Demolition contractors need to break out walls, floors and ceilings inside buildings where men with hand breakers tire quickly and work under falling concrete. They want a remote-controlled demolition robot of the one-tonne class with a hydraulic breaker. It drives through a doorway, sets itself up in a corridor and is worked by radio from a safe distance. The radio box is a separate product.

The robot works in dust, water spray and falling rubble, in air up to 35 °C, for a full shift. It may give off no exhaust. One fault in the stop system must not keep it moving. Tools are changed on site with spanners.

This is a premium machine: lost days cost its owner more than its price. We build 150 a year. We are a builder of heavy mobile machinery with a general fabrication and machine shop. Foundries, forges, moulders, press shops, electronics firms and component dealers are within reach.

| Need | Target or limit |
|---|---|
| Reach from the turning axis | at least 3 m out; 3.5 m above the floor |
| Nearest floor work, chisel upright | within 1.1 m of the turning axis |
| Working circle | all round, without unwinding |
| Heaviest tool | 160 kg |
| Width when travelling | at most 850 mm |
| Width when set up | at most 1.8 m |
| Mass with breaker | at most 1,250 kg |
| Steepest ramp | 30° |
| Travel speed | at least 2 km/h |
| Drive power | 15 kW |
| Supply | 400 V, 50 Hz, through a 32 A IEC 60309 plug |
| Breaker | 45 l/min; flange 280 x 280 mm with six M12 threads, in two rows 248 mm apart at 115 mm pitch |

# The design

**Keeping a one-tonne machine upright**

The hardest load is the 160 kg tool held 3 m out. If the robot stood on its tracks, their outer edges could be at most 0.425 m from the middle, even at the full 850 mm of width. To the side, the tool would overturn it with 160 × 9.81 × (3 − 0.425) = 4.0 kN m. 990 kg sitting exactly in the middle resists with 990 × 9.81 × 0.425 = 4.1 kN m, and the arm, which also reaches out, uses up more than the difference. So it needs legs.

I give it four, which swing out square to the tracks. The feet stand 695 mm from the middle, and the machine is 1.55 m wide when set up. Folded, the foot pads come to 771 mm across, and the tracks to 770.

Each leg has a 63 mm cylinder inside its box. At 18 MPa it pushes 56.1 kN on an 81 mm lever. The foot is 437 mm beyond the pivot, so it can press with 56.1 × 81 / 437 = 10.4 kN. If the robot rocks onto one foot, that foot may see the whole 1,150 kg with the heaviest tool, or 11.3 kN. The load-holding valve opens at 25 MPa, which corresponds to 14.4 kN, so the leg stays put.

**One socket's worth of power**

The breaker needs 45 l/min of oil in any case. Electric joints would add heavy gearboxes and still leave me with a pump, so arm, turret, tracks and legs all run on oil. A 15 kW motor at 2,900 rpm drives a 19 cm³ load-sensing pump: 19 × 2,900 = 55 l/min. At 18 MPa that is 16.5 kW, so the pump has a power limiter.

I consider putting the power unit on the turret, which would save the oil swivel. But motor, bell housing and pump are 0.7 m long. They would fit the 766 mm cowl only across its middle, where the arm stands; anywhere else they would swing out past the tracks. They lie lengthwise in the tub instead. Oil and signals go up through a four-way swivel with a slip ring, and the turret turns without end.

The slew motor drives an 18-tooth pinion on a 108-tooth ring. The tool at 3 m is 160 × 3² = 1,440 kg m², and I allow 500 for the arm. Reaching 36°/s in a second takes 1,940 × 0.63 = 1.2 kN m; the drive is rated at 1.8.

On a 30° ramp the machine pulls back with 1,130 × 9.81 × 0.5 = 5.5 kN. At the track's 137.5 mm pitch radius that is 380 N m a side. I allow 450 with rolling losses and choose travel motors of 600 N m, 700 at peak.

**From the ceiling to its own toes**

A two-part arm is lighter, so I size it first. For 3 m, with the pivot 0.13 m ahead of the axis and 0.84 m from tool pin to chisel tip, it needs two links of 1.02 m. One cylinder swings a joint about 110°. Folded, the tool pin is still 2 × 1.02 × cos 55° = 1.17 m from the pivot, and an upright chisel stands about 1.4 m from the axis. That misses the 1.1 m.

Three links of 640, 1,115 and 805 mm solve it. The first leans back to 131.5° and takes the elbow 424 mm behind its pivot. The upright chisel then comes in to 0.95 m. Stretched, the arm reaches 3.46 m out and 4.05 m up.

The lift cylinder pulls (80² − 36²) × π/4 × 18 = 72 kN on a 103 mm lever at full reach, which is 7.4 kN m. The reach cylinder stands on the turret and pushes the second arm. It forms a near parallelogram with the first arm and shares the load. Together I rate them at 10.4 kN m in the worst pose.

The dipper cylinder has 69 kN on at least 100 mm at the ends of its travel: 6.9 kN m, against about 2.1 for tool and third arm. The tilt cylinder pulls 37.8 kN. It works through two rockers and a link, which leave it about 72 mm of effective lever at the worse end of its travel, or 2.7 kN m. The tool's weight asks 574 N m; the rest is for prying.

Two strokes set the second arm's angle, so no piston can end its range. Welded stops catch the folded end behind one safety sensor. The stretched end has two sensors and no mechanical stop.

The pivots of arm and legs are solid 42CrMo4 pins of 30 and 40 mm in greased bronze bushes. A slit sleeve on a cone wedges each pin end tight in its fork, so the pin turns only in the bushes.

The tool hitch hooks under the adapter at one end. Two M12 screws draw a taper wedge, which lies across hitch and adapter, toward the hooks, so a tool change needs only spanners.

**Plate, sheet and bar at 150 a year**

Cast arms would need a pattern each and thin walls more than a metre long. I weld the arms, legs, turret and tub from laser-cut S355, with 8 mm arm sides, which in the second arm must be S690. Bores and ring seats are finished after welding, because the heat moves them. The boxes of the legs and track beams are too deep for our brake, so their backs are shallow channels with cheeks welded on.

The hood and cowl are 2 mm DC01, pressed on simple tools. The cowl's skirt is split into four short sectors to keep its tools small. Five ribs with rubber pads carry the hood's front where rubble lands. Cylinder parts and pins are turned.

I buy the tracks, drives, slew ring, pump, valves, cooler, switchgear and breaker.

**Lines, assembly and access**

The mains cable hangs from a boom that swings 40° each way after it, and a clamp takes the drag. The sealed cabinet stands on rubber. A two-channel relay watches the stop button, the radio's stop and the contactor.

Arm hoses run in rubber-lined guides on both sides. Space is tight enough to require the tight-bend grade of pressure hose.

The chassis is welded and painted first. Then come tracks, legs, power unit, deck, cabinet, turret and arm, with the covers last. Each hood half slides out sideways under the cowl. A hatch in the belly opens on the pump, the swivel and the tank's ports.

**Against the brief**

- Reach: met, 3.46 m out and 4.05 m up. Near work: met, 0.95 m. Working circle: met.
- Heaviest tool: met for lifting. At full reach it asks 160 × 9.81 × 2.86 = 4.5 kN m at the first pivot, and I estimate 2.5 for the arm. The pump lifts 10.4 and the valves hold 14.4. I put 160 kg ahead at about 77% of the tipping load; that is to be tested. Excavators stop at 75%, so the tail must carry ballast until it takes at least 160 / 0.75 = 213 kg to tip the robot. That is some 5 kg more than now, 2.4 m ahead of the front feet, so about 10 kg at the tail, 1.3 m behind them, should do; the test settles it, and the mass limit leaves 120 kg.
- Widths: met, 771 mm travelling and 1.55 m set up.
- Mass: met, 1,130 kg with breaker, and about 1,140 with the ballast too.
- Ramp: missed at the tail. The drives have the torque and the nose clears 30°, but the roots of the folded rear legs touch at about 29°. Each track must get one more link, which sets its sprocket 36 mm farther back and lets the tail clear 31°; whether the motor can still be lowered in past the travel drives has to be checked. Balance on the slope isn't shown either: I must first find the centre of mass with the arm folded.
- Speed: met, 2.5 km/h. Power: met, 15 kW. Supply: met, with 28 A to the motor and about 1 A to the 24 V supply, 29 of the plug's 32 A. Whether the 32 A circuit breaker carries that in the warm, sealed cabinet is open until its derating is calculated.
- Breaker: met, 55 l/min and a matching adapter. Tool change: met.
- Full shift at 35 °C: to be tested. If a third of the power turns to heat, 5 kW through a 0.13 kW/K cooler puts the oil 38 K above the air. The tank holds only 21 l, because the tub has no room for more.
- Stop with one fault: the button and the radio each break two channels, and the relay cuts both the valves' supply and the motor's contactor; to be tested.
- Working by radio: receiver and aerial are fitted; the range is to be tested with the radio box.
- Exhaust: met, none. Dust, spray and falling rubble: to be tested.
- Volume: suited to 150 a year. Cost: not costed. Few lost days: not shown; it takes a reckoning of pivot wear and weld life, then an endurance run.

The weakest metal is the hollow in the second arm's sides behind the dipper lug. I estimate 340 MPa at pump pressure and, in proportion, 470 at the holding valves' setting, against a yield of 355 for S355. It may yield locally under a shock, so both sides must be cut from S690 plate, which leaves 690 / 470 = 1.5 against yield. That plate needs its own welding procedure. It gains less against fatigue than against yield, so the hollow still gets strain gauges first, and their readings must give a sufficient fatigue life before release.

The right breaker hose bends to about 61 mm, where its grade allows 50, with no room for more. Two smaller hoses lie at their limit, so their paths must be eased. The bulkhead in each track beam is exactly as wide as its channel, so some will need dressing before welding.

I have yet to put the ballast, the S690 sides, the longer tracks and the eased hose paths into the model that follows. All four hold up its release.

design.py (build123d, millimetres) builds the pieces and their assembly, and ends with product, the parts list, where each made piece names the folder of its shop programs. Its other words: bodies: what moves as one, the first standing still; joins: how the copies of a body hold; joints: a tree, each at 0 in the pose drawn; stops: copies that meet at the end of a range; loops: pins that close a linkage; couples: gears, screws, belts and cables; followers: pushed along until they touch; order: each copy with the way it comes from, and how far; show: about six seconds of the product at work; digs: goes into the ground; yearly: how many are made in a year; spec: the ratings, loads, sizes and flows of such a product; drives: what moves each axis; tools: tool points with their payload; harnesses: wires and cables with their ends, holds and runs, cut to length. Part 1 of 5:

FILE: design.py
"""Remote-controlled demolition robot of the one-tonne class, 15 kW, with a hydraulic breaker.
The operator's radio box is a unit of its own and is left out."""

import math
from contextlib import contextmanager
from functools import cache
from itertools import pairwise
from typing import NamedTuple

from build123d import *

# The slew axis is at x = y = 0, +x is ahead and +y is the machine's left. The machine stands on its legs.

# Tracks: 180 x 72 x 33
TRACK_Y, TRACK_W, TRACK_PITCH, TRACK_LINKS = 295, 180, 72, 33
AXLE_Z, SPROCKET_X, IDLER_X = 250, -450, 306
TRACK_IN_R, TRACK_OUT_R, TREAD_H, SPROCKET_TEETH = 122, 147, 15, 12
ROLLER_XS, ROLLER_R = (-210, -70, 70), 45
ROLLER_Z = AXLE_Z - TRACK_IN_R + ROLLER_R
BEAM_BACK, BEAM_BOTTOM, STUB_XS, STUB_Z = ((-285, 325), (186, 325)), 145, (-210, 0), 255
BEAM_NOSE, HATCH_X, HATCH_SCREWS = ((356, 297, 24), (356, 196, 24)), 105, ((219, 244), (124, 282), (124, 240), (200, 190))
ROLLER_BEARING, IDLER_BEARING, SEAL_W, IDLER_HUB_D = (25, 47, 12), (25, 52, 15), 7, 66  # 6005 and 6205
CLIP_GROOVE, CLIP_T, AXLE_END, AXLE_FLATS, AXLE_PLAY, AXLE_THREAD_L = (23.9, 1.3), 1.2, 24, 18, 0.3, 25  # DIN 471 25 x 1.2
FORK_GAP, FORK_T, FORK_H, FORK_PLAY, FORK_THROAT, FORK_NOSE, FORK_BACK_T, FORK_TONGUE, FORK_THREAD_L = 91, 10, 70, 1, 128, 30, 20, 36, 18
BULKHEAD_X, BULKHEAD_T, IDLER_GUIDE_XS, IDLER_GUIDE_T = -90, 12, (109, 336), 6
IDLER_TRAVEL, ADJUSTER_NIPPLE = (-30, 24), (142, 260)  # back to fit the track, and ahead as it wears
DRIVE_PCD, HUB_PCD, DRIVE_FACE = 125, 165, 263

# Chassis
TUB_Y, TUB_T, FLOOR_Z, DECK_Z, DECK_T = 195, 8, 186, 500, 12
DECK_TOP = DECK_Z + DECK_T
FLOOR_T, NOSE_ANGLE, NOSE_RUN, NOSE_Z = 10, 30, 76, 216  # both ends of the tub rise, clear of a 30 degree slope
BELLY_T, BELLY_SCREWS = 5, [(x, side * y) for x, y in ((-210, 50), (-60, 85), (122, 160), (185, 60)) for side in (1, -1)]
CARRIER_XS, CARRIER_TOP, CARRIER_BOTTOM, CARRIER_GUIDE = (-750, 580), 456, 268, 120
LEDGE_W, LEDGE_ENDS, WALL_GUIDE_XS, WALL_GUIDE_Z = 24, (-620, 430), (-235, 68), 428
DECK_BOLT_XS = (-545, -290, -200, -120, 120, 200, 290, 400)
BODY_Y, BODY_FRONT, BODY_REAR, HOOD_Z, COVER_T = 337, 458, -660, 515, 2
BODY_PLAN = ((BODY_REAR, 172), (-632, BODY_Y), (200, BODY_Y), (BODY_FRONT, 275), (BODY_FRONT, 0))
RAIL_Z, RAIL_H, RAIL_T, RAIL_SCREW_Z, RAIL_SCREWS, HOOD_LIP = 472, 70, 8, 488, ((0, 48), (0, 130), (2, 90)), 22  # screws: which straight, and how far along it
HOOD_SCREW_XS, HOOD_SCREW_Z, PANEL_SCREWS, HOOD_CONE, WASHER_T = (-587, 55), 529, (22, 120), ((300, 653), (700, 523)), 1.6
NOSE_SCREW_Y, RIB_ANGLES, RIB_RS, RIB_T, RIB_PAD_T = 24, (-45, -25, 0, 25, 45), (322, 412), 4, 3
GRILLE_Z, GRILLE_SCREWS = 526, [(y, z) for z in (66, 8) for y in (-159, 159)]
INTAKE_Z, INTAKE_SCREWS = 345, ((-150, -42), (-150, 42), (150, -42), (150, 42))
BOOM_X, BOOM_Z, BOOM_END, BOOM_NOSE, BOOM_SWING, BOOM_HUB_D, POST_D, POST_SHOULDER = -538, 722, -855, 26, 40, 48, 36, 666
BOOM_STOP_Z, BOOM_FLAT, POST_SPIGOT, CLAMP_KNEE, CLAMP_TILT, CLAMP_SCREWS = 705, 6.3, 16, -892, 35, ((0, -13), (0, 13))
INLET_X, SWITCH_X, STOP_X, STOP_Z, HANK_X, HANK_D, PLUG_AT = -416, -478, -352, 556, -690, 8, (-990, 0, 588)

# Forks nest into each other: each gap is the inner member and two bush flanges.
PLATE, BOSS_T, FLANGE_T = 8, 7, 2.5
EAR_GAP, NARROW_GAP, WIDE_GAP, TOOL_GAP, SIDE_PLAY = 70, 92, 114, 136, 6
PIN_D, MAIN_PIN_D, PIN_PLAY, PIN_THREAD = 30, 40, 0.05, (10, 22)
BUSH_WALL, BUSH_GRIP, BUSH_CLOSES = 3, 0.06, 0.05  # a bush is bored over size by as much as its H7 seat closes it
SLEEVE_L, SLEEVE_WALLS, SLEEVE_SLIT, SLEEVE_GRIP, SLEEVE_PROUD, CAP_NOSE, CAP_GAP = 12, (1, 3), 2, 0.05, 0.5, 2, 1.5
EYE_R, EYE_FLAT, RAM_EYE_R, RAM_EYE_FLAT, MAIN_BOSS_D, CAP_T = 28, 22, 32, 24, 60, 6

# Legs, in their own plane: outward from the machine's middle, and up from the floor
LEG_PIVOT, LEG_ANCHOR, LEG_ROD_PIN, GUARD_PIVOT = (258, 300), (238, 418), (672, 82), (85, 432)
LEG_BACK, LEG_TOE, LEG_SWING, LEG_T, LEG_R = (470, 343), (752, 86), 114, 5, 10
FOOT_AT, PAD_T, FOOT_T, FOOT_SCREWS, LEG_SLOT = 695, 18, 10, ((-45, 0), (45, 0)), (585, 138)
GUARD_KNEE, GUARD_END, GUARD_T, GUARD_GAP = (318, 487), (492, 329), 4, 128
GUARD_SWING, GUARD_STOP, ANCHOR_BOSS_D = 85.5, 61, 54  # a guard stands at 82 degrees when its leg is up, and would balance at 95

# Slew: ball ring with outside teeth, and a pinion that the turret carries round it
SLEW, MODULE, RING_TEETH, PINION_TEETH = -18, 4, 108, 18  # teeth
PINION_Y, PINION_TURN = -MODULE * (RING_TEETH + PINION_TEETH) / 2, -60
PINION_GUARD, PINION_GUARD_T, PINION_GUARD_H = [(46, 28), (46, -19), (19, -46), (-19, -46), (-46, -19), (-46, 28)], 3, 51
SEAT_T, RING_H, RING_STEP, OUTER_PCD, INNER_PCD, RING_BOLTS = 17, 45, 10, 390, 290, 16
RING_BORES, PILOT_H, PILOT_PLAY, SEAT_D = (260, 340), 3, 0.1, 420  # a pilot in each ring's bore sets the gears' centres
RING_Z = DECK_TOP + SEAT_T
DISC_Z, DISC_T, DISC_R, CHEEK_T = RING_Z + RING_H + RING_STEP - PILOT_H, 20, 308, 15
DISC_TOP = DISC_Z + DISC_T
SPOT_FACE_D, SPOT_FACE_DEPTH = 20, 1
SERVICE_ANGLE, SERVICE_ZS, SERVICE_HOLE = 242, (785, 808, 831), 18
GREASE_POST_R, GREASE_POST_W, GREASE_POST_T, GREASE_HOSE, GREASE_UNIONS = 324, 20, 12, 6, {"Grease union": 20, "Long grease union": 38}
COWL_R, COWL_BOTTOM, COWL_SEAM, COWL_TOP, COWL_SLOT, COWL_RIM, SKIRT_LIP = 383, 652, 720, 912, 110, 12, 336
SKIRT_TOP, SKIRT_GAP, SKIRT_REAR, SKIRT_FRONT = COWL_SEAM + 7, 0.24, (128, 52), (47, 29)  # it laps into the cowl; each sector has its middle and half its angle
COWL_SCREW_Z, COWL_SCREW_ANGLES, BRACKET_R, BRACKET_BOLTS = 676, (35, 128, 232, 325), 304, (252, 276)
LAMP_ANGLE, LAMP_LEAN, LAMP_AT, LAMP_SCREWS = 55, 27, (356, 803), ((-72, 0), (72, 0))

# Arm: each link's pins are given along and across that link, from its own pivot.
A2, LIFT_FOOT, REACH_FOOT = (128, 720), (-65, 750), (268, 692)
ARM1_L, ARM1_ANGLE, ARM1_EAR = 640, 82.5, (665, 85)
ARM2_L, ARM2_ANGLE, ARM2_REACH_PIN, ARM2_DIPPER_PIN, ARM2_HEEL_R, ARM2_LUG_R = 1115, 6, (220, -49), (362, -76), 44, 38
ARM2_RUN_OUT = (441, -107, -50), (560, -285, -250)  # the dipper cylinder's lug runs out into the box on two hollows, the first round the cylinder's port
ARM3_L, ARM3_ANGLE, ARM3_LUG, ARM3_EAR, ARM3_ROCKER = 805, -54.5, (141, -176), (10, 100), (698, 5)
ROCKER_L, ROCKER_PIN, LINK_L, LINK_T = 275, (187, 48), 200, 12
TOOL_ANGLE, HITCH_PIN, SOLE_Y, WEDGE_AT = 7, (203, -25), -62, (120, -11)
BREAKER_X, BREAKER_TOP, BREAKER_L, CHISEL_OUT = 100, -102, 602, 128
ADAPTER_T, HORN_Z, HOOK_T, SOLE_T, SOLE_HEEL, SOLE_TOE, RAMP_L, RAMP_SLOPE = 20, 94, 20, 20, -28, 232, 16, 1 / 3
SOLE_EAR, LEAD_IN, LEAD_IN_X = (16, 112), 8, 30
WEDGE_W, WEDGE_H, WEDGE_L, WEDGE_SLOPE, WEDGE_WINDOW = 40, 30, 280, 0.4, (-28, 40)
SOLE_HOLES = [(x, y) for x in (30, 200) for y in (-56, 56)]  # hold it on the mill
WEDGE_SCREW_Y, WEDGE_SCREW_Z, WEDGE_LUG_X, WEDGE_LUG_T = 11, 125, 64, 15
BREAKER_BOLTS = [(x, y) for x in (-115, 0, 115) for y in (-124, 124)]
ARM2_RANGE, ARM_STOP, ARM_STOP_X = (-57, 46), (56, 25, 12), 98
LIMIT_XS, LIMIT_Y, LIMIT_H, LIMIT_SCREWS = {"STRETCHED": ARM1_L - 8, "FOLDED": ARM1_L - 136}, -35, 12, [(0, 11), (0, 27)]
LIMIT_SEATS = {"STRETCHED": ("Limit switch block", 16), "FOLDED": ("Limit switch pad", PLATE)}  # what each stands on, and its thickness
SENSE_HOLE, CROSS_HOLE, CROSS_HOLE_D = (180, 636), (118, 654), 32  # hoses cross the turret here
TIE_BAR_XS, TIE_BAR_Y, TIE_Z = (550, 410, 300), -37, -24
ARM1_GUIDE, ARM2_GUIDE, LINER_EYE = (240, 0), (440, 4), (0, 36, 7)
COUPLING_X, COUPLING_Z, COUPLING_YS, COUPLING_T = 800, 108, (-35, -75, -115), 5
STEM_L, UNION_L, UNION_GRIP, CONE_MOUTH, CONE_SLOPE = 32, 67, 14, 14.3, math.tan(math.radians(12))  # ISO 8434-1, 12 S

# Power unit and electrics
MOTOR_Z, MOTOR_FACE, PUMP_FACE = 338, -290, -160
SUCTION_HOSE, RETURN_HOSE, MAIN_HOSE, BANK_HOSE, RAM_HOSE, JACK_HOSE, SENSE_HOSE = 35, 26, 19, 15, 12, 10, 8  # outside; the bores are 1, 3/4, 1/2, 3/8 inch and less
HOSE_TAIL_BORE = 8  # of the insert for 1/2 inch hose; all pressure hose is compact braid for 21 MPa (SAE 100R17) of the tight-bend grade, which takes a radius of 50 at 1/2 inch
PIPE_D, PIPE_WALL, PIPE_BEND, PIPE_TOP, PIPE_STUD, NUT_GRIP, HOSE_ELBOW = 16, 2, 40, 790, 24, 11, (84, 62)  # ISO 8434-1, 16 S
SAE_A_PILOT, SAE_A_BOLTS, NIPPLE_L = 82.6, [(-53.2, 0), (53.2, 0)], 28  # SAE A two-bolt flange
SLEW_PORTS, TRAVEL_PORTS = [(0, y, 185) for y in (-18, 18)], [(x, 36, 167) for x in (-18, 18)]
MOUNTS = [(x, y) for x in (-580, -345) for y in (-150, 150)]
TANK_X0, TANK_X1, TANK_Y, TANK_Z0, TANK_Z1, TANK_T = 190, 518, 156, 198, 462, 3
TANK_FEET, TANK_BOLT_Y, FILTER_AT, FILLER_AT, SENSOR_AT, DRAIN_AT = (230, 400), 100, (362, -80), (395, 70), (270, 80), (345, 30)
TANK_NOSE, FILTER_BOWL, FILTER_RING_T, FILTER_SCREWS = ((TANK_X1, 234), (456, TANK_Z0)), 76, 8, [(x, y) for x in (-39, 39) for y in (-39, 39)]
LOWER_VALVE, UPPER_VALVE, VALVE_BOLTS = (-60, 128), (0, 215), ((-108, 0), (108, 0))
COOLER_X, COOLER_Z, COOLER_BOLT_Y, SWIVEL_PCD = -585, 568, 200, 125
COOLER_CORE, FAN_D, FANS = (360, 175, 50), 140, [(y, -32) for y in (-76, 76)]
CABINET_X0, CABINET_X1, CABINET_Y, CABINET_H, CABINET_T, CABINET_LIFT = -512, -322, 305, 108, 2, 8
CABINET_Z = DECK_TOP + CABINET_LIFT
CABINET_BOLTS = [(x, y) for x in (-480, -354) for y in (-282, 282)]
MOTOR_LEAD, MOTOR_BOX, WALL_EARTH, DECK_EARTH, LID_EARTH = (-348, -70), (-500, -70), (240, 44), (-575, 250), (-58, 272)
FLOOR_EARTHS = {"mains": (-482, 80), "motor": (-352, -116), "supply": (-482, 112), "left": (-420, 283), "right": (-355, -208)}  # a stud to each earth wire
LOOM_HOLE, REAR_GLANDS = (-359, -162), ((-200, 70), (-228, 52))
FLOOR_GLANDS = [(LOOM_HOLE[0] + x, LOOM_HOLE[1] + y) for x, y in ((13, 13), (-13, 13), (-13, -13), (13, -13))]
BOARD_AT, BOARD_SIZE, BOARD_HOLES = (-438, -203), (110, 140), [(x, y) for x in (-50, 50) for y in (-65, 65)]
CABINET_X, POWER_RAIL_Y, RELAY_Y, SUPPLY_AT, SUPPLY_SIZE = (CABINET_X0 + CABINET_X1) / 2, 176, -110, (-389, 13), (125, 125, 65)
RECEIVER_AT, TETHER_AT, AERIAL_AT, LOOM_D = (-585, -272), (-622, -234), (-139, 628), 7


class Ram(NamedTuple):
    """A double-acting cylinder for 18 MPa; closed is its length from pin to pin."""
    bore: int
    outside: int
    rod: int
    thread: int
    cap: int
    closed: int
    stroke: int
    valve_back: int = 14

    @property
    def floor(self):
        return RAM_EYE_FLAT + self.cap + SPIGOT

    @property
    def mouth(self):
        return self.floor + PISTON_L + self.stroke + GLAND_L

    @property
    def ports(self):
        return self.floor + 8, self.mouth - GLAND_L + 1

    @property
    def valve(self):
        """The middle of the holding valve's block, which lies on the barrel."""
        return (self.outside + VALVE_BLOCK[0]) / 2 + 0.3, self.ports[1] - self.valve_back - VALVE_BLOCK[2] / 2

    @property
    def stubs(self):
        x, y, z = JACK_TAILS if self is JACK else (self.valve[0], 14, self.valve[1] - VALVE_BLOCK[2] / 2 - 20)
        return (x, -y, z), (x, y, z)


SPIGOT, PISTON_L, GLAND_L, GLAND_HEAD, PORT_H, BANJO_H = 3, 38, 40, 8, 11, 15
VALVE_BLOCK, CARTRIDGE_Z, JACK_TAILS = (30, 50, 84), 16, (43, 18, 12)  # it has room for two M20 cavities of 60 l/min
ROD_SHOULDER, RELIEF, ROD_NECK, LOCK_Z, CAP_BEVEL, BANJO_THREAD, BANJO_PITCH = 26, 4, 24.8, 5, 3.5, 12, 1.5
# Where the grooves begin. Guide strips carry the side loads, and keep the metal GUIDE_GAP apart
PISTON_SEAL_Z, PISTON_GUIDE_ZS, PISTON_GUIDE_W, PISTON_RING_Z, PISTON_RING_W = 21, (12.4, 30), 5.6, 31, 3.3
ROD_SEAL_Z, ROD_GUIDE_Z, ROD_GUIDE_W, WIPER_Z, GUIDE_T, GUIDE_GAP = -17, -37, 15, 3, 1.5, 0.2
PRESSURE, HOLDING_PRESSURE, STROKE_SECONDS = 18, 25, 3.6  # MPa at the pump and at the load-holding valves
LIFT = Ram(80, 90, 36, 27, 16, 516, 313)
REACH = Ram(80, 90, 36, 27, 16, 514, 354)
DIPPER = Ram(70, 82, 36, 27, 24, 548, 374)
TILT = Ram(63, 75, 36, 27, 16, 512, 318)
JACK = Ram(63, 75, 36, 27, 12, 352, 197, valve_back=49)
ROD_GUARD_Y, ROD_GUARD_L, SADDLE_T, SADDLE_ZS, SADDLE_SCREW_XS = 47, 430, 12, (-28, 28), (-20, 20)
# The lift and reach cylinders share the first two axes: the load moment in N m that they lift at pump pressure in the worst pose, and degrees a second.
FIRST_ARM_MOMENT, SECOND_ARM_MOMENT, ARM_SPEED = 10400, 12000, 25

X, Y, Z = Vector(1, 0, 0), Vector(0, 1, 0), Vector(0, 0, 1)
CUT, KEEP = Mode.SUBTRACT, Mode.INTERSECT
PITCH = {3: 0.5, 4: 0.7, 5: 0.8, 6: 1, 8: 1.25, 10: 1.5, 12: 1.75, 20: 1.5, 24: 1.5, 27: 1.5}  # from M20 up they are fine threads


# Sketches and features that the pieces share

def polar(r, angle, about=(0, 0)):
    return about[0] + r * math.cos(math.radians(angle)), about[1] + r * math.sin(math.radians(angle))


def heading(a, b):
    return math.degrees(math.atan2(b[1] - a[1], b[0] - a[0]))


def circle_of(d, count, first=0, about=(0, 0)):
    return [polar(d / 2, first + k * 360 / count, about) for k in range(count)]


def wrapped(*circles):
    """The outline that runs anticlockwise round circles (x, y, r); a negative r is a hollow, none a corner."""
    circles = [(*c, 0)[:3] for c in circles]
    pairs = list(zip(circles, circles[1:] + circles[:1]))
    ways = [heading(a, b) + math.degrees(math.asin((a[2] - b[2]) / math.dist(a[:2], b[:2]))) - 90 for a, b in pairs]
    edges = []
    for k, (a, b) in enumerate(pairs):
        if a[2]:
            turn = (ways[k] - ways[k - 1]) % math.copysign(360, a[2])
            edges.append(Edge.make_three_point_arc(*(polar(a[2], ways[k - 1] + turn * f, a) for f in (0, 0.5, 1))))
        edges.append(Edge.make_line(polar(a[2], ways[k], a), polar(b[2], ways[k], b)))
    return Face(Wire(edges))


def outline(*corners):
    """A polygon whose corners (x, y, r) are rounded."""
    circles = []
    for before, here, after in zip(corners[-1:] + corners, corners, corners[1:] + corners[:1]):
        turn = (heading(here, after) - heading(before, here) + 180) % 360 - 180
        r = math.copysign((*here, 0)[2], turn)
        circles.append((*polar(r / math.cos(math.radians(turn / 2)), heading(before, here) + 90 + turn / 2, here), r))
    return wrapped(*circles)


def both_sides(*corners):
    """An outline that is symmetric about its y axis, from the corners of its right half."""
    return outline(*corners, *((-c[0], *c[1:]) for c in reversed(corners)))


def rect(x0, x1, y0, y1, r=0):
    return outline((x0, y0, r), (x1, y0, r), (x1, y1, r), (x0, y1, r))


def window(x, y, w, h, r=0):
    return rect(x - w / 2, x + w / 2, y - h / 2, y + h / 2, r)


def hexagon(across, at=(0, 0)):
    return outline(*circle_of(across / math.cos(math.pi / 6), 6, about=at))


def disc(d, at=(0, 0)):
    return Face(Wire.make_circle(d / 2, Plane((*at, 0))))


def slab(sketch, z0, z1, plane=Plane.XY, mode=Mode.ADD):
    """Extrudes one sketch or several from z0 to z1 above their plane."""
    faces = [plane.offset(z0).location * f for f in (sketch if isinstance(sketch, list) else [sketch])]
    extrude(faces, z1 - z0, dir=plane.z_dir, mode=mode)


def rounds(d, places, z0, z1, plane=Plane.XY):
    slab([disc(d, p) for p in places], z0, z1, plane)


def holes(d, places, z0=-30, z1=30, plane=Plane.XY):
    slab([disc(d, p) for p in places], z0, z1, plane, CUT)


def turned(*corners, plane=Plane.XY, mode=Mode.ADD):
    """Revolves a profile of (radius, z) about the plane's z axis."""
    revolve(plane.location * Plane.XZ.location * outline(*corners), Axis(plane.origin, plane.z_dir), mode=mode)


def grooves(*rows):
    """Each row: the two radii, where it begins, and its width."""
    for r0, r1, z, width in rows:
        turned((r0, z), (r1, z), (r1, z + width), (r0, z + width), mode=CUT)


def sleeve(outside, bore, z0, z1, edge=0.5):
    """A turned ring with chamfered edges; without a bore, a pin."""
    r, b = outside / 2, bore / 2
    inside = [(b + edge, z1), (b, z1 - edge), (b, z0 + edge), (b + edge, z0)] if bore else [(0, z1), (0, z0)]
    turned((r - edge, z0), (r, z0 + edge), (r, z1 - edge), (r - edge, z1), *inside)


def fold(plane, a, b, angle, t, r, flange):
    """Bends the sheet on plane at its edge a to b (metal to the right), and adds a flange: a length or a sketch.
    Gives the flange's plane, with x along the bend and y away from it."""
    start, end = plane.from_local_coords(a), plane.from_local_coords(b)
    edge = Plane(start, end - start, plane.z_dir)
    axis = Axis(edge.from_local_coords((0, 0, t + r if angle > 0 else -r)), edge.x_dir * math.copysign(1, angle))
    revolve(edge.location * Plane.XZ.location * rect(0, math.dist(a, b), 0, t), axis, abs(angle))
    beyond = Plane(axis.position + (start - axis.position).rotate(Axis((0, 0, 0), edge.x_dir), angle), edge.x_dir,
                   edge.z_dir.rotate(Axis((0, 0, 0), edge.x_dir), angle))
    slab(flange if isinstance(flange, Face) else rect(0, math.dist(a, b), 0, flange), 0, t, beyond)
    return beyond


def channel(a, b, gap, t, r, *side):
    """A channel seen from the side: its back runs from a to b, and its two cheeks hang to the right, through the corners given.
    Gives the back's plane, with x from a to b and z into the channel."""
    way, half = heading(a, b), gap / 2 - r
    back = Plane((*a, 0), (*polar(1, way), 0), (*polar(1, way - 90), 0))
    length = math.dist(a, b)
    slab(rect(0, length, -half, half), 0, t, back)
    fold(back, (0, half), (length, half), 90, t, r, 1)
    fold(back, (length, -half), (0, -half), 90, t, r, 1)
    cheek = outline(polar(r + t + 1, way - 90, a), polar(r + t + 1, way - 90, b), *side)
    slab(cheek, gap / 2, gap / 2 + t)
    slab(cheek, -gap / 2 - t, -gap / 2)
    return back


def strip(corners, t, r, height):
    """A flat bar on edge, bent in plan; the corners lie on its left face. Gives the plane of each straight."""
    turns = [(heading(b, c) - heading(a, b) + 180) % 360 - 180 for a, b, c in zip(corners, corners[1:], corners[2:])]
    setbacks = [0, *((r + t * (turn < 0)) * math.tan(math.radians(abs(turn) / 2)) for turn in turns), 0]
    runs = [math.dist(a, b) - s - e for a, b, s, e in zip(corners, corners[1:], setbacks, setbacks[1:])]
    planes = [Plane((*corners[0], height), (0, 0, -1), (*polar(1, heading(*corners[:2]) - 90), 0))]
    slab(rect(0, height, 0, runs[0]), 0, t, planes[0])
    for turn, run, onward in zip(turns, runs, runs[1:]):
        planes.append(fold(planes[-1], (0, run), (height, run), -turn, t, r, onward))
    return planes


def gear(teeth, first=0, backlash=0.15):
    """Involute spur teeth of 20 degrees; one tooth points at the angle first."""
    pitch = MODULE * teeth / 2
    base, root, tip = pitch * math.cos(math.radians(20)), pitch - 1.25 * MODULE, pitch + MODULE

    def half(r):
        rolled = [math.tan(a) - a for a in (math.radians(20), math.acos(min(base / r, 1)))]
        return math.degrees((math.pi * MODULE / 2 - backlash) / 2 / pitch + rolled[0] - rolled[1])

    low, foot, edges = max(base, root + 1.2), half(root) + math.degrees(0.55 / root), []
    for at in (first + k * 360 / teeth for k in range(teeth)):
        up, down = ([polar(r, at + side * half(r)) for r in (low, (low + tip) / 2, tip)] for side in (-1, 1))
        edges += [Edge.make_three_point_arc(*up), Edge.make_line(up[2], down[2]), Edge.make_three_point_arc(*down[::-1])]
        gap = [down[0], polar(root, at + foot), polar(root, at + 360 / teeth - foot), polar(low, at + 360 / teeth - half(low))]
        edges += [Edge.make_line(p, q) for p, q in zip(gap, gap[1:]) if math.dist(p, q) > 0.01]
    return Face(Wire(edges))


def honeycomb(columns, rows):
    """The staggered, upright six-sided holes of the grilles."""
    cells = [((i - (columns - 1 - j % 2) / 2) * 19, (j - (rows - 1) / 2) * 22) for j in range(rows) for i in range(columns - j % 2)]
    return [outline((x, y - 12), (x + 8.4, y - 7), (x + 8.4, y + 7), (x, y + 12), (x - 8.4, y + 7), (x - 8.4, y - 7)) for x, y in cells]


# Covers

def shoulder_section(x, top, valley, inset):
    """The hood's rear part across the machine: two shoulders, and the valley of the cable boom between them."""
    slant = inset * math.tan(math.atan2(top - valley, 48) / 2)
    return Plane.YZ.offset(x).location * both_sides(
        (BODY_Y - inset, 440), (BODY_Y - inset, top - inset, 24 - inset), (176 + slant, top - inset, 24 - inset), (128 + slant, valley - inset, 20 + inset))


@cache
def hood_form(inset):
    """The hood's shape as a solid, so far inside its outer skin."""
    y, lean = BODY_Y - inset, heading(BODY_PLAN[2], BODY_PLAN[3])
    with BuildPart() as deck:
        plan = [(BODY_PLAN[2][0] + inset * math.tan(math.radians(lean / 2)), y, 200 - inset),
                (BODY_FRONT - inset, BODY_PLAN[3][1] - inset * math.tan(math.radians(45 + lean / 2)), 30 - inset)]
        slab(outline((-420, y), *plan, *((c[0], -c[1], c[2]) for c in plan[::-1]), (-420, -y)), 440, 700)
        drop = inset / math.cos(math.radians(18))
        turned((0, 430), (700, 430), *((r, z - drop) for r, z in HOOD_CONE[::-1]), (0, HOOD_CONE[0][1] - drop), mode=KEEP, plane=Plane.XY.rotated((0, 0, 180)))
        rim = deck.faces().filter_by(GeomType.CONE).edges()
        fillet([e for e in rim if e.center().X > -300 and math.hypot(e.center().X, e.center().Y) > 320], 16 - inset)
    with BuildPart() as rear:
        loft([shoulder_section(*row, inset) for row in ((-700, 700, 670), (-515, 722, 662), (-220, 722, 636))], ruled=True)
        slope = Plane((-368, 0, 722), z_dir=(95, 0, 80)).offset(-inset)
        split(bisect_by=slope, keep=Keep.BOTTOM)
        fillet([e for e in rear.faces().filter_by(slope).edges() if e.center().X < -221], 16 - inset)
        crease = BODY_REAR - 3 + inset, BODY_PLAN[0][1]
        half = [(*crease, 150 - inset), polar(200, heading(*BODY_PLAN[:2]), crease), (0, 370)]
        slab(outline(*half, *((c[0], -c[1], *c[2:]) for c in half[::-1])), 430, 800, mode=KEEP)
        fillet([e for e in rear.edges() if e.bounding_box().max.X < -620 and e.center().Z > (450 if abs(e.center().Y) > 330 else 640)], HOOD_LIP - inset)
    with BuildPart() as form:
        add([deck.part, rear.part])
    return form.part


def stop_window():
    return window(STOP_X, STOP_Z, 66, 62, 5)


def hood_vents(left):
    """Two rows of slots in each shoulder; the left one also has the window of the emergency stop."""
    slots = [wrapped((x, z - 12, 3.5), (x, z + 12, 3.5))
             for z, count in ((650, 13), (570, 11 if left else 16)) for x in range(-538, -538 + 13 * count, 13)]
    return slots + [stop_window()] * left


def hood_half(side):
    with BuildPart() as part:
        add(hood_form(0))
        add(hood_form(COVER_T), mode=CUT)
        trim = [(BODY_REAR, 0.5), BODY_PLAN[0], polar(200, heading(*BODY_PLAN[:2]), BODY_PLAN[0]), (500, 370), (500, 0.5)]
        slab(outline(*((x, side * y) for x, y in trim)), HOOD_Z, 800, mode=KEEP)
        slab([disc(2 * DISC_R + 14), disc(POST_D + 6, (BOOM_X, 0)), disc(44, (INLET_X, 0)), disc(50, (SWITCH_X, 0))], 600, 800, mode=CUT)
        slab(hood_vents(side > 0) + [disc(10, (x, HOOD_SCREW_Z)) for x in HOOD_SCREW_XS], -side * 320, -side * 350, Plane.XZ, CUT)
        holes(10, [(side * NOSE_SCREW_Y, HOOD_SCREW_Z)], BODY_FRONT - 5, BODY_FRONT + 1, Plane.YZ)
    return part.part


def make_hood_left():
    return hood_half(1)


def make_hood_right():
    return hood_half(-1)


def under_hood(r):
    """A rib's top at the radius r: the hood's sloping front squeezes the pad on it by 0.4."""
    fall = math.radians(heading(*HOOD_CONE))
    return r, HOOD_CONE[0][1] + (r - HOOD_CONE[0][0]) * math.tan(fall) - (COVER_T + RIB_PAD_T - 0.4) / math.cos(fall)


def make_hood_rib():
    """Five stand on the deck and carry the hood's front, where the rubble falls"""
    inner, outer = RIB_RS
    with BuildPart() as part:
        slab(outline((inner, DECK_TOP), (outer, DECK_TOP), (*under_hood(outer), 2), (*under_hood(inner), 2)), -RIB_T / 2, RIB_T / 2)
        slab(rect(inner + 20, outer - 20, DECK_TOP + 20, DECK_TOP + 85, 12), -RIB_T, RIB_T, mode=CUT)
    return part.part


def make_rib_pad():
    with BuildPart() as part:
        slab(rect(-RIB_T / 2 - 2, RIB_T / 2 + 2, -9, RIB_PAD_T, 1.5), -44, 44, Plane.YZ)
        slab(rect(-RIB_T / 2, RIB_T / 2, -9, 0), -44, 44, Plane.YZ, CUT)
    return part.part


def make_rear_panel():
    """Closes the hood's open end: a middle field over the cooler, and two wings."""
    t, top, wing = 3, 679, 90 - heading(*BODY_PLAN[:2])
    half = BODY_PLAN[0][1] - 2 * t * math.tan(math.radians(wing / 2))
    plane = Plane.YZ.offset(BODY_REAR)
    with BuildPart() as part:
        slab(both_sides((151, GRILLE_Z + 68, 5), (151, HOOD_Z), (half, HOOD_Z), (half, top), (134, 651, 30)), 0, t, plane)
        for side in (1, -1):
            ends = ((side * half, top), (side * half, HOOD_Z))[::side]
            corners = ((HOOD_Z, 0), (top, 0), (688, 13), (691, 151, 9), (HOOD_Z, 151))
            flange = fold(plane, *ends, wing, t, t, outline(*((side * (ends[0][1] - c[0]), *c[1:]) for c in corners)))
            holes(9, [(side * (ends[0][1] - HOOD_SCREW_Z), s - BODY_PLAN[0][1] + half) for s in PANEL_SCREWS], -1, 4, flange)
        holes(6.4, [(y, GRILLE_Z + z) for y, z in GRILLE_SCREWS], -1, 4, plane)
        holes(12.5, [AERIAL_AT], -1, 4, plane)
    return part.part


def make_cooler_grille():
    with BuildPart() as part:
        slab(rect(-168, 168, -71, 76, 6), 0, 2)
        slab(honeycomb(16, 6), 0, 2, mode=CUT)
        holes(5.5, GRILLE_SCREWS)
    return part.part


def make_intake_grille():
    with BuildPart() as part:
        slab(window(0, 0, 340, 116, 30), 0, 2)
        slab(honeycomb(15, 4), 0, 2, mode=CUT)
        holes(9, INTAKE_SCREWS)
    return part.part


def lamp_plane(side):
    """The slanted facet at the cowl's front that carries a lamp."""
    return Plane(Rot(0, 0, side * LAMP_ANGLE) * Pos(LAMP_AT[0], 0, LAMP_AT[1]) * Rot(0, -LAMP_LEAN, 0) * Plane.YZ.location)


@cache
def cowl_form(inset):
    """A drum whose bevelled top is set back, so that its crease falls toward the front."""
    bevel = 19
    land = 190 - inset * math.tan(math.radians(bevel / 2))
    with BuildPart() as form:
        rounds(2 * (COWL_R - inset), [(0, 0)], COWL_SEAM - 30, COWL_TOP + 10)
        turned((0, 600), (600, 600), polar(400, -bevel, (land, COWL_TOP - inset)), (land, COWL_TOP - inset, 60 - inset), (0, COWL_TOP - inset),
               plane=Plane((-70, 0, 0)), mode=KEEP)
        for side in (1, -1):
            split(bisect_by=lamp_plane(side).offset(-inset), keep=Keep.BOTTOM)
        fillet([e for e in form.edges() if e.geom_type not in (GeomType.LINE, GeomType.CIRCLE)], 14 - inset)
        slot = cowl_slot(inset - 3)
        slab(slot, COWL_BOTTOM, COWL_TOP + 10, mode=CUT)
        rim = [e for e in form.edges() if slot.outer_wire().distance_to(tuple(e @ 0.5)[:2]) < 0.01 and (e @ 0.5).Z > COWL_SEAM - 29]
        fillet([e for e in rim if abs((e % 0.5).Z) < 0.999 or (e @ 0.5).X > 0], COWL_RIM - inset)
    return form.part


def lamp_window(side):
    """The lamp's opening, and the upright plane square to which it is punched."""
    plane = radial(side * 45, 0, 0)
    corners = [plane.to_local_coords(lamp_plane(side).from_local_coords((62 * x, 26 * y))) for x, y in ((-1, -1), (1, -1), (1, 1), (-1, 1))]
    return outline(*((c.X, c.Y, 5) for c in corners)), plane


def cowl_slot(more=0):
    half = COWL_SLOT + more
    return wrapped((-215, 0, half), (420, -half), (420, half))


def make_cowl():
    with BuildPart() as part:
        add(cowl_form(0))
        add(cowl_form(COVER_T), mode=CUT)
        split(bisect_by=Plane.XY.offset(COWL_SEAM))
        slab(cowl_slot(), COWL_BOTTOM, COWL_TOP + 10, mode=CUT)
        for side in (1, -1):
            opening, plane = lamp_window(side)
            slab(opening, 250, 400, plane, CUT)
            holes(5.5, LAMP_SCREWS, -5, 5, lamp_plane(side))
        for plane in SIGHT_HOLES:
            holes(SERVICE_HOLE, [(0, 0)], -8, 8, plane)
    return part.part


def radial(angle, r, z):
    return Plane(Rot(0, 0, angle) * Pos(r, 0, z) * Plane.YZ.location)


SIGHT_HOLES = [radial(SERVICE_ANGLE, COWL_R, z) for z in SERVICE_ZS] + [radial(270, COWL_R, SKIRT_TOP + 14)]  # the last is raised clear of the lap
COWL_SCREWS = [radial(angle, BRACKET_R + 4, COWL_SCREW_Z) for angle in COWL_SCREW_ANGLES]


def skirt_form(inset):
    """The dish of which the tuck under the cowl is the rim."""
    lip, knee = (SKIRT_LIP, COWL_BOTTOM), (COWL_R - COVER_T, 706)
    way = heading(lip, knee)
    heel = polar(inset / math.cos(math.radians(way / 2)), 90 + way / 2, polar(-14, way, lip))
    with BuildPart() as form:
        turned((0, heel[1]), (*heel, 16 - inset), (knee[0] - inset, knee[1] + inset * math.tan(math.radians(45 - way / 2)), 16 - inset),
               (knee[0] - inset, COWL_SEAM + 20), (0, COWL_SEAM + 20))
    return form.part


def skirt_sector(middle, half):
    """The skirt is pressed in four short sectors, which are butt-welded and ground flush; x runs out through a sector's middle."""
    seen = Rot(0, 0, -middle)
    with BuildPart() as part:
        add(skirt_form(0))
        add(skirt_form(COVER_T), mode=CUT)
        slab(Pos(SKIRT_GAP / 2 / math.sin(math.radians(half)), 0) * outline((0, 0), polar(800, -half), polar(800, half)), 600, SKIRT_TOP, mode=KEEP)
        slab([disc(2 * SKIRT_LIP), seen * cowl_slot(COWL_RIM)], 600, 800, mode=CUT)
        for plane in COWL_SCREWS:
            holes(18, [(0, 0)], 0, 80, Plane(seen * plane.location))
    return part.part


def make_cowl_skirt():
    return skirt_sector(*SKIRT_REAR)


def make_cowl_skirt_left():
    return skirt_sector(*SKIRT_FRONT)


def make_cowl_skirt_right():
    return skirt_sector(-SKIRT_FRONT[0], SKIRT_FRONT[1])


def make_cowl_bracket():
    """Rises from the turret disc through the hood's opening"""
    with BuildPart() as part:
        top = strip([(BRACKET_R, COWL_SCREW_Z + 12), (BRACKET_R, DISC_TOP), (BRACKET_BOLTS[0] - 10, DISC_TOP)], PLATE, 12, 20)[0]
        holes(8, [(10, 12)], -1, PLATE + 1, top)
        holes(9, [(r, 10) for r in BRACKET_BOLTS], -DISC_TOP - PLATE - 1, 1 - DISC_TOP, Plane.XZ)
    return part.part


def make_cowl_lug():
    top = COWL_SEAM + 18
    with BuildPart() as part:
        foot = strip([(BRACKET_R, COWL_SCREW_Z - 12), (BRACKET_R, top), (COWL_R, top)], 4, 5, 20)[0]
        slab(outline((BRACKET_R + 22, 0), (COWL_R, -50), (COWL_R, 70), (BRACKET_R + 22, 20)), -top, 4 - top, Plane.XZ)
        slab(disc(2 * (COWL_R - COVER_T), (0, 10)), -COWL_TOP, -COWL_BOTTOM, Plane.XZ, KEEP)
        holes(9, [(10, 12)], -1, 5, foot)
    return part.part


def make_lamp_guard():
    with BuildPart() as part:
        slab(window(0, 0, 162, 70, 10), 0, 4)
        slab([window(x, y, 57, 10, 3) for x in (-31, 31) for y in (-22.5, -7.5, 7.5, 22.5)], 0, 4, mode=CUT)
        holes(5.5, LAMP_SCREWS)
    return part.part


def make_work_lamp():
    with BuildPart() as part:
        slab(window(0, 0, 158, 56, 8), -12, 0)
        slab(window(0, 0, 116, 48, 8), -34, -12)
        holes(5, LAMP_SCREWS)
    return part.part


def make_boom_post():
    """The hub's stop bolt stands in the flat, which ends the swing and keeps the boom on"""
    spigot, r, journal, shoulder, top = POST_SPIGOT / 2 - 0.1, POST_D / 2, (PIN_D - PIN_PLAY) / 2, POST_SHOULDER - DECK_TOP, BOOM_Z - DECK_TOP - 2
    with BuildPart() as part:
        turned((0, 2 - DECK_T), (spigot, 2 - DECK_T), (spigot, 0), (r, 0), (r, shoulder), (journal, shoulder), (journal, top - 1), (journal - 1, top), (0, top))
        slab(rect(-r, -BOOM_FLAT, -r, r), BOOM_STOP_Z - DECK_TOP - 6, BOOM_STOP_Z - DECK_TOP + 6, mode=CUT)
    return part.part


def make_boom_hub():
    seat, bore, length = PIN_D / 2 + BUSH_WALL, PIN_D / 2 + 0.1, BOOM_Z - POST_SHOULDER - FLANGE_T
    with BuildPart() as part:
        turned((seat, 0), (BOOM_HUB_D / 2, 0), (BOOM_HUB_D / 2, length), (bore, length), (bore, 27), (seat, 27))
        holes(10, [(0, length + BOOM_STOP_Z - BOOM_Z)], -BOOM_HUB_D, 0, Plane.YZ)
    return part.part


CLAMP_SEAT = Pos(CLAMP_KNEE, 0, BOOM_Z) * Rot(0, -CLAMP_TILT, 0) * Pos(-46, 0)


def make_clamp_plate():
    with BuildPart() as part:
        strip([polar(64, 180 + CLAMP_TILT, (CLAMP_KNEE, BOOM_Z)), (CLAMP_KNEE, BOOM_Z), (BOOM_END + 45, BOOM_Z)], 6, 9, 44)
        holes(6, CLAMP_SCREWS, -7, 1, Plane(UPRIGHT.inverse() * Pos(0, -22) * CLAMP_SEAT))
    return part.part


def make_cable_clamp():
    """Two ribbed shells under a steel plate (DIN 3015), screwed down on the mains lead; it takes the drag of the trailing cable"""
    with BuildPart() as part:
        slab(window(0, 0, 30, 42, 4), 0, 33)
        holes(14.5, [(0, 15)], plane=Plane.YZ)
        holes(6.6, CLAMP_SCREWS, 0, 33)
    return part.part


def make_cable_boom():
    with BuildPart() as part:
        slab(window(0, 15, 30, 30, 4), BOOM_END - BOOM_X, BOOM_NOSE, Plane.YZ)
        slab(window(0, 15, 24, 24, 1), BOOM_END - BOOM_X, BOOM_NOSE, Plane.YZ, CUT)
    return part.part


def make_control_cable():
    """The control box's cable, stowed on the boom as a hank: its turns fan out on both sides of the straps."""
    r = HANK_D / 2
    with BuildPart() as part:
        for k, (back, ahead, bight) in enumerate(((-205, 215, 26), (-225, 240, 34), (-190, 225, 40), (-215, 200, 30))):
            half = [(back, 0), (back + 14, 0.8 * bight), (back + 50, bight), (-100, 15), (-60, 11), (0, 13), (60, 11), (100, 15), (ahead - 50, 0.8 * bight), (ahead - 12, 0.65 * bight)]
            path = Edge.make_spline([(x, y, r + k * (HANK_D - 0.8)) for x, y in half + [(ahead, 0)] + [(x, -y) for x, y in half[:0:-1]]], periodic=True)
            for a, b in ((0, 0.5), (0.5, 1)):
                sweep(Plane(path @ a, z_dir=path % a).location * disc(HANK_D), path.trim(a, b))
    return part.part


HANK_TOP = 30 + 4 * HANK_D - 2.4


def hank_strap(tail):
    top = HANK_TOP + 2
    with BuildPart() as part:
        slab([rect(-17, 17, -2, top, 5), rect(15, 17, -tail, 20)], -12, 12, Plane.YZ)
        slab(rect(-15, 15, 0, HANK_TOP, 3), -12, 12, Plane.YZ, CUT)
        slab(window(0, 0, 32, 30, 3), top, top + 8)  # buckle
        slab(window(0, 0, 25, 30), top + 2, top + 8, mode=CUT)
        slab(wrapped((-7, top + 5, 4), (12, top + 7.5, 1.5)), -11.5, 11.5, Plane.YZ)  # its cam
    return part.part


def make_hank_strap():
    return hank_strap(40)


def make_long_hank_strap():
    return hank_strap(155)


# Pins, bushes and bosses

def tapped_hole(d, mouth, way, depth, plane=Plane.XY):
    """A blind tapped hole on the plane's z axis: the thread, and the tapping drill's run-out and point."""
    core, floor = (d - PITCH[d]) / 2, depth + 3 * PITCH[d]
    turned(*((r, mouth + way * z) for r, z in ((0, 0), (d / 2, 0), (d / 2, depth), (core, depth), (core, floor), (0, floor + 0.6 * core))), plane=plane, mode=CUT)


def tapped_ends(d, z0, z1, depth):
    tapped_hole(d, z0, 1, depth)
    tapped_hole(d, z1, -1, depth)


def pivot_pin(d, length):
    """An expander pin: a slit sleeve on each cone locks it in the fork, so that it turns in the bushes only"""
    half, slope = length / 2, (SLEEVE_WALLS[1] - SLEEVE_WALLS[0]) / SLEEVE_L
    tip = d / 2 - SLEEVE_WALLS[1] + CAP_GAP * slope
    upper = [((d - PIN_PLAY) / 2, half - SLEEVE_L), (tip + (SLEEVE_L - 0.5) * slope, half - SLEEVE_L + 0.5), (tip, half), (0, half)]
    with BuildPart() as part:
        turned(*((r, -z) for r, z in upper[::-1]), *upper)
        tapped_ends(PIN_THREAD[0], -half, half, PIN_THREAD[1])
    return part.part


FORK_WIDTHS = {"Ear pin": EAR_GAP + 2 * (PLATE + BOSS_T), "Anchor pin": NARROW_GAP + 2 * (PLATE - CAP_T - SLEEVE_PROUD),
               "Narrow pin": NARROW_GAP + 2 * (PLATE + BOSS_T), "Leg pin": WIDE_GAP + 2 * (LEG_T + BOSS_T),
               "Wide pin": WIDE_GAP + 2 * (PLATE + BOSS_T), "Link pin": TOOL_GAP + 2 * LINK_T}
PIN_LENGTHS = {name: width + 2 * (SLEEVE_PROUD - CAP_GAP) for name, width in FORK_WIDTHS.items()}


def make_ear_pin():
    return pivot_pin(PIN_D, PIN_LENGTHS["Ear pin"])

def make_anchor_pin():
    return pivot_pin(PIN_D, PIN_LENGTHS["Anchor pin"])


def make_narrow_pin():
    return pivot_pin(PIN_D, PIN_LENGTHS["Narrow pin"])


def make_leg_pin():
    return pivot_pin(PIN_D, PIN_LENGTHS["Leg pin"])


def make_wide_pin():
    return pivot_pin(PIN_D, PIN_LENGTHS["Wide pin"])


def make_link_pin():
    return pivot_pin(PIN_D, PIN_LENGTHS["Link pin"])


def make_narrow_main_pin():
    return pivot_pin(MAIN_PIN_D, PIN_LENGTHS["Narrow pin"])


def make_wide_main_pin():
    return pivot_pin(MAIN_PIN_D, PIN_LENGTHS["Wide pin"])


def make_link_main_pin():
    return pivot_pin(MAIN_PIN_D, PIN_LENGTHS["Link pin"])


def expander_sleeve(d):
    """Drawn spread by its cone to a press fit in the fork; the cap presses on its thick end."""
    r = (d + SLEEVE_GRIP) / 2
    with BuildPart() as part:
        turned((d / 2 - SLEEVE_WALLS[0], 0), (r, 0), (r, SLEEVE_L), (d / 2 - SLEEVE_WALLS[1], SLEEVE_L))
        slab(rect(-d, 0, -SLEEVE_SLIT / 2, SLEEVE_SLIT / 2), 0, SLEEVE_L, mode=CUT)
    return part.part


def make_expander_sleeve():
    return expander_sleeve(PIN_D)


def make_main_expander_sleeve():
    return expander_sleeve(MAIN_PIN_D)


def cap_underside(d):
    """The nose follows the sleeve into the bore, so that the rim stays clear of a fork that is welded up to 4 mm too wide"""
    return (d / 2 - 0.2, 0), (d / 2 - 0.2, CAP_NOSE), (d / 2 + 6, CAP_NOSE)


def pin_cap(d):
    with BuildPart() as part:
        turned((5.25, 0), *cap_underside(d), (d / 2 + 6, CAP_T - 1), (d / 2 + 5, CAP_T), (5.25, CAP_T))
    return part.part


def make_pin_cap():
    return pin_cap(PIN_D)


def make_main_pin_cap():
    return pin_cap(MAIN_PIN_D)


def make_flush_cap():
    """Countersunk for ISO 10642 M10"""
    r = PIN_D / 2 + 6
    with BuildPart() as part:
        turned((5.5, 0), *cap_underside(PIN_D), (r, CAP_T - 0.5), (r - 0.5, CAP_T), (11.2, CAP_T), (5.5, CAP_T - 5.7))
    return part.part


def flanged_bush(d):
    """The flange is the thrust washer; the groove holds grease."""
    r, seat, rim = (d + BUSH_CLOSES) / 2, d / 2 + BUSH_WALL + BUSH_GRIP / 2, d / 2 + 7
    with BuildPart() as part:
        turned((r, -26), (seat - 0.5, -26), (seat, -24.5), (seat, 0), (rim, 0), (rim, FLANGE_T), (r + 0.8, FLANGE_T), (r, FLANGE_T - 0.8),
               (r, -10), (r + 1, -10), (r + 1, -14), (r, -14))
    return part.part


def make_bush():
    return flanged_bush(PIN_D)


def make_main_bush():
    return flanged_bush(MAIN_PIN_D)


def doubler(d):
    with BuildPart() as part:
        turned((d / 2, 0), (d / 2 + 12, 0), (d / 2 + 12, BOSS_T - 1.5), (d / 2 + 10.5, BOSS_T), (d / 2 + 1, BOSS_T), (d / 2, BOSS_T - 1))
    return part.part


def make_doubler():
    return doubler(PIN_D)


def make_main_doubler():
    return doubler(MAIN_PIN_D)


def make_anchor_boss():
    """Goes through a carrier plate. The pin's cap lies sunk in it, so that the leg's cheek passes"""
    r, z0, seat, z1 = PIN_D / 2, EAR_GAP / 2, FORK_WIDTHS["Anchor pin"] / 2, NARROW_GAP / 2 + PLATE
    with BuildPart() as part:
        turned((r, z0), (ANCHOR_BOSS_D / 2 - 2, z0), (ANCHOR_BOSS_D / 2, z0 + 2), (ANCHOR_BOSS_D / 2, z1), (r + 7, z1), (r + 7, seat), (r, seat))
    return part.part


def boss(d, gap, r=EYE_R, flat=None):
    """A cross tube for two bushes, with a grease nipple between them; an eye has a flat, where it is welded to a rod, cap or link."""
    half = (gap - SIDE_PLAY) / 2
    with BuildPart() as part:
        sleeve(2 * r if d == PIN_D else MAIN_BOSS_D, d + 2 * BUSH_WALL, -half, half, 0.8)
        holes(6, [(0, 0)], -40, 0, Plane.YZ)
        if flat:
            slab(rect(flat, 40, -40, 40), -half, half, mode=CUT)
    return part.part


def ram_eye(gap):
    """Its flat is wider than the rod. It is welded on solid, and bored afterward."""
    return boss(PIN_D, gap, RAM_EYE_R, RAM_EYE_FLAT)


def make_ear_eye():
    return ram_eye(EAR_GAP)


def make_narrow_eye():
    return ram_eye(NARROW_GAP)


def make_wide_eye():
    return ram_eye(WIDE_GAP)


def make_tilt_eye():
    return ram_eye(TOOL_GAP)


def make_link_eye():
    return boss(PIN_D, TOOL_GAP, flat=EYE_FLAT)


def make_leg_boss():
    return boss(PIN_D, WIDE_GAP)


def make_rocker_boss():
    return boss(PIN_D, TOOL_GAP)


def make_first_arm_boss():
    return boss(MAIN_PIN_D, NARROW_GAP)


def make_second_arm_boss():
    return boss(MAIN_PIN_D, WIDE_GAP)


def make_third_arm_boss():
    return boss(MAIN_PIN_D, TOOL_GAP)



TURRET_BOLTS = circle_of(INNER_PCD, RING_BOLTS, 180 / RING_BOLTS)
# The three nipples behind the cowl's service holes feed the slew ring's race at two places, and its teeth beside the pinion
GREASE_POINTS = [radial(SERVICE_ANGLE, GREASE_POST_R, z) for z in SERVICE_ZS]
RACE_PORTS, TOOTH_PORT = [polar(150, angle) for angle in (225, 315)], polar(MODULE * RING_TEETH / 2, 230)


def make_turret_disc():
    """The ring's seat, its pilot and the motor's bore are milled in one setting when the cheeks are on.
    The bolts' seats are spot-faced then too, through the toes of the cheeks' welds."""
    motor = Plane(Rot(0, 0, PINION_TURN) * Pos(0, PINION_Y))
    with BuildPart() as part:
        rounds(2 * DISC_R, [(0, 0)], 0, DISC_T)
        slab(window(0, 0, 150, NARROW_GAP, 8), 0, DISC_T, mode=CUT)
        grooves(((RING_BORES[0] - PILOT_PLAY) / 2, RING_BORES[1] / 2 + 3, 0, PILOT_H))
        holes(13.5, TURRET_BOLTS + RACE_PORTS)
        holes(SPOT_FACE_D, TURRET_BOLTS, DISC_T - SPOT_FACE_DEPTH, DISC_T)
        holes(6, [TOOTH_PORT])
        holes(SAE_A_PILOT, [(0, 0)], plane=motor)
        holes(12, SAE_A_BOLTS, plane=motor)
        holes(8, [(UPPER_VALVE[0] + x, side * UPPER_VALVE[1]) for x, _ in VALVE_BOLTS for side in (1, -1)])
        holes(8, [polar(r, angle) for r in BRACKET_BOLTS for angle in COWL_SCREW_ANGLES])
    return part.part


def make_turret_cheek():
    with BuildPart() as part:
        slab(wrapped((-175, DISC_TOP), (296, DISC_TOP), (*REACH_FOOT, 38), (216, 733, -26), (*A2, 44), (18, 765, -45), (*LIFT_FOOT, 38)), 0, CHEEK_T)
        slab(window(0, 655, 100, 54, 10), 0, CHEEK_T, mode=CUT)
        holes(36, [SENSE_HOLE])
        holes(CROSS_HOLE_D, [CROSS_HOLE])
        holes(MAIN_PIN_D, [A2])
        holes(PIN_D, [LIFT_FOOT, REACH_FOOT])
    return part.part


def make_grease_post():
    """Rises through the hood's opening, and leans out to the cowl. Each hole has a nipple in its outer end and a line in its inner one"""
    front, back, top, foot = GREASE_POST_R, GREASE_POST_R - GREASE_POST_W, SERVICE_ZS[-1] + 12, DISC_R - 10
    with BuildPart() as part:
        slab(outline((foot - 26, DISC_TOP), (foot, DISC_TOP), (foot, 680, 30), (front, 750, 30), (front, top, 4), (back, top, 4), (back, 765, 30), (foot - 26, 690, 30)),
             -GREASE_POST_T / 2, GREASE_POST_T / 2)
        holes(6, [(z, 0) for z in SERVICE_ZS], back, front, Plane.YZ)
    return part.part


def make_first_arm_side():
    with BuildPart() as part:
        slab(wrapped((0, 0, 37), (ARM1_L, 0, 42), (*ARM1_EAR, 35), (514, 192, -150)), 0, PLATE)
        holes(MAIN_BOSS_D + 0.2, [(0, 0), (ARM1_L, 0)])
        holes(PIN_D, [ARM1_EAR])
    return part.part


def arm_wall(gap, *corners):
    """A top or bottom plate between an arm's two sides."""
    with BuildPart() as part:
        strip(corners, 6, 14, gap)
    return part.part


def make_first_arm_wall():
    return arm_wall(EAR_GAP, (30, 3), (ARM1_L - 30, 3))


def limit_switch_seat(name):
    with BuildPart() as part:
        slab(window(0, 0, 26, EAR_GAP), -LIMIT_SEATS[name][1], 0)
        holes(5, [(x, side * y) for x, y in LIMIT_SCREWS for side in (1, -1)])
    return part.part


def make_limit_switch_pad():
    return limit_switch_seat("FOLDED")


def make_limit_switch_block():
    """Holds two switches far enough from the pivot for the second arm's edges to sweep right past them"""
    return limit_switch_seat("STRETCHED")


def make_arm_stop():
    """The second arm's lower edge lands on it, 2 degrees after the limit switch"""
    length, height, t = ARM_STOP
    with BuildPart() as part:
        slab(rect(-length / 2, length / 2, -height, 0, 3), 0, t)
    return part.part


def make_tie_bar():
    with BuildPart() as part:
        slab(window(0, 0, 20, EAR_GAP), 0, 3)
        slab([window(0, TIE_Z + y, 8, 4, 1) for y in (-5, 5)], 0, 3, mode=CUT)
    return part.part


def make_limit_switch():
    """Looks at a side of the second arm, 2 mm off. The sides' lower edges cover the middle of one at -55 degrees, and bare those of the other two at 40"""
    face = NARROW_GAP / 2 - 2
    with BuildPart() as part:
        slab(rect(-13, 13, face - 40, face, 2), 0, LIMIT_H)
        holes(5.5, LIMIT_SCREWS)
    return part.part


def make_second_arm_side():
    with BuildPart() as part:
        slab(wrapped((0, 0, ARM2_HEEL_R), (*ARM2_REACH_PIN, ARM2_LUG_R), (237, -390, -300), (*ARM2_DIPPER_PIN, 34), *ARM2_RUN_OUT, (ARM2_L, 0, 38), (210, -148, 200)), 0, PLATE)
        holes(MAIN_PIN_D, [(0, 0)])
        holes(PIN_D, [ARM2_REACH_PIN, ARM2_DIPPER_PIN])
        holes(MAIN_BOSS_D + 0.2, [(ARM2_L, 0)])
    return part.part


def make_second_arm_top():
    return arm_wall(NARROW_GAP, (72, 41), (215, 47), (ARM2_L - 30, 34))


def make_second_arm_bottom():
    return arm_wall(NARROW_GAP, (ARM2_L - 34, -28), (300, -28), (235, 34))


def make_third_arm_side():
    with BuildPart() as part:
        slab(wrapped((0, 0, 44), (10, -125, -68), (*ARM3_LUG, 35), (345, -235, -165), (ARM3_L, 0, 38), (ARM3_ROCKER[0], ARM3_ROCKER[1], 36),
                     (300, 636, -600), (66, 98, -18), (*ARM3_EAR, 35)), 0, PLATE)
        holes(MAIN_PIN_D, [(0, 0)])
        holes(PIN_D, [ARM3_LUG, ARM3_EAR])
        holes(MAIN_BOSS_D + 0.2, [(ARM3_L, 0)])
        holes(2 * EYE_R + 0.2, [ARM3_ROCKER])
    return part.part


def make_third_arm_top():
    return arm_wall(WIDE_GAP, (62, 31), (ARM3_ROCKER[0] - 30, 31))


def make_third_arm_bottom():
    return arm_wall(WIDE_GAP, (ARM3_L - 28, -35), (205, -73), (85, 16))


def make_rocker():
    with BuildPart() as part:
        slab(wrapped((0, 0, 33), (137, -145, -160), (ROCKER_L, 0, 33), (150, -80, 168)), 0, LINK_T)
        holes(PIN_D, [(0, 0), ROCKER_PIN, (ROCKER_L, 0)])
    return part.part


def make_link_web():
    with BuildPart() as part:
        slab(rect(EYE_FLAT, LINK_L - EYE_FLAT, -45, 45), -12.5, 12.5, Plane.XZ)
    return part.part


def make_hose_guide():
    with BuildPart() as part:
        strip([(-36, 0), (-36, 58), (36, 58), (36, 0)], 3, 6, 14)
    return part.part


def guide_liner(bore):
    """A slit rubber block that grips the hoses in a guide."""
    with BuildPart() as part:
        slab(both_sides((33, 0), (33, 55, 6)), 0, 14)
        for z in (-3, 14):
            slab(both_sides((35, 0), (35, 57, 8)), z, z + 3)
        holes(bore, [LINER_EYE[:2]])
    return part.part


def make_arm_hose_liner():
    return guide_liner(27)


def make_leg_hose_liner():
    return guide_liner(20)


def make_coupling_bracket():
    """Stands out from the second arm's side; x is the distance from the arm's middle."""
    side = NARROW_GAP / 2 + PLATE
    with BuildPart() as part:
        slab(outline((side, 20), (side, -28), (86, -40, 10), (86, -136, 8), (130, -136, 8), (130, -8, 12)), 0, COUPLING_T)
        holes(20.5, [(COUPLING_Z, y) for y in COUPLING_YS])
    return part.part


def make_quick_coupling():
    """ISO 16028 flat-face pair, coupled. Its bulkhead stem ends in a 24 degree cone."""
    mouth = CONE_MOUTH / 2
    with BuildPart() as part:
        turned((0, -STEM_L), (10, -STEM_L), (10, 0), (13, 0), (13, 40), (16, 42), (16, 84), (13, 86), (13, 118), (11, 120), (11, 150), (0, 150))
        slab(hexagon(27), 0, 16)
        slab(hexagon(27), 98, 116)
        turned((0, -STEM_L), (mouth, -STEM_L), (6, (mouth - 6) / CONE_SLOPE - STEM_L), (6, 118), (0, 118), mode=CUT)
        holes(HOSE_TAIL_BORE, [(0, 0)], 118, 150)
    return part.part


def make_bulkhead_nut():
    with BuildPart() as part:
        slab(hexagon(27), 0, 6)
        holes(20, [(0, 0)])
    return part.part


def make_hose_union():
    """Its nut draws the cone, with its O-ring, into the stem's, and stays well clear of the lock nut."""
    floor = UNION_GRIP + 2
    with BuildPart() as part:
        slab(hexagon(27), 0, 22)
        turned((0, 22), (9, 22), (9, 30), (12, 30), (12, UNION_L), (0, UNION_L))
        holes(20, [(0, 0)], 0, floor)
        turned((0, floor), *((CONE_MOUTH / 2 + (z - UNION_GRIP) * CONE_SLOPE, z) for z in (floor, floor - 7)), (0, floor - 7))
        holes(HOSE_TAIL_BORE, [(0, 0)], 0, UNION_L)
    return part.part
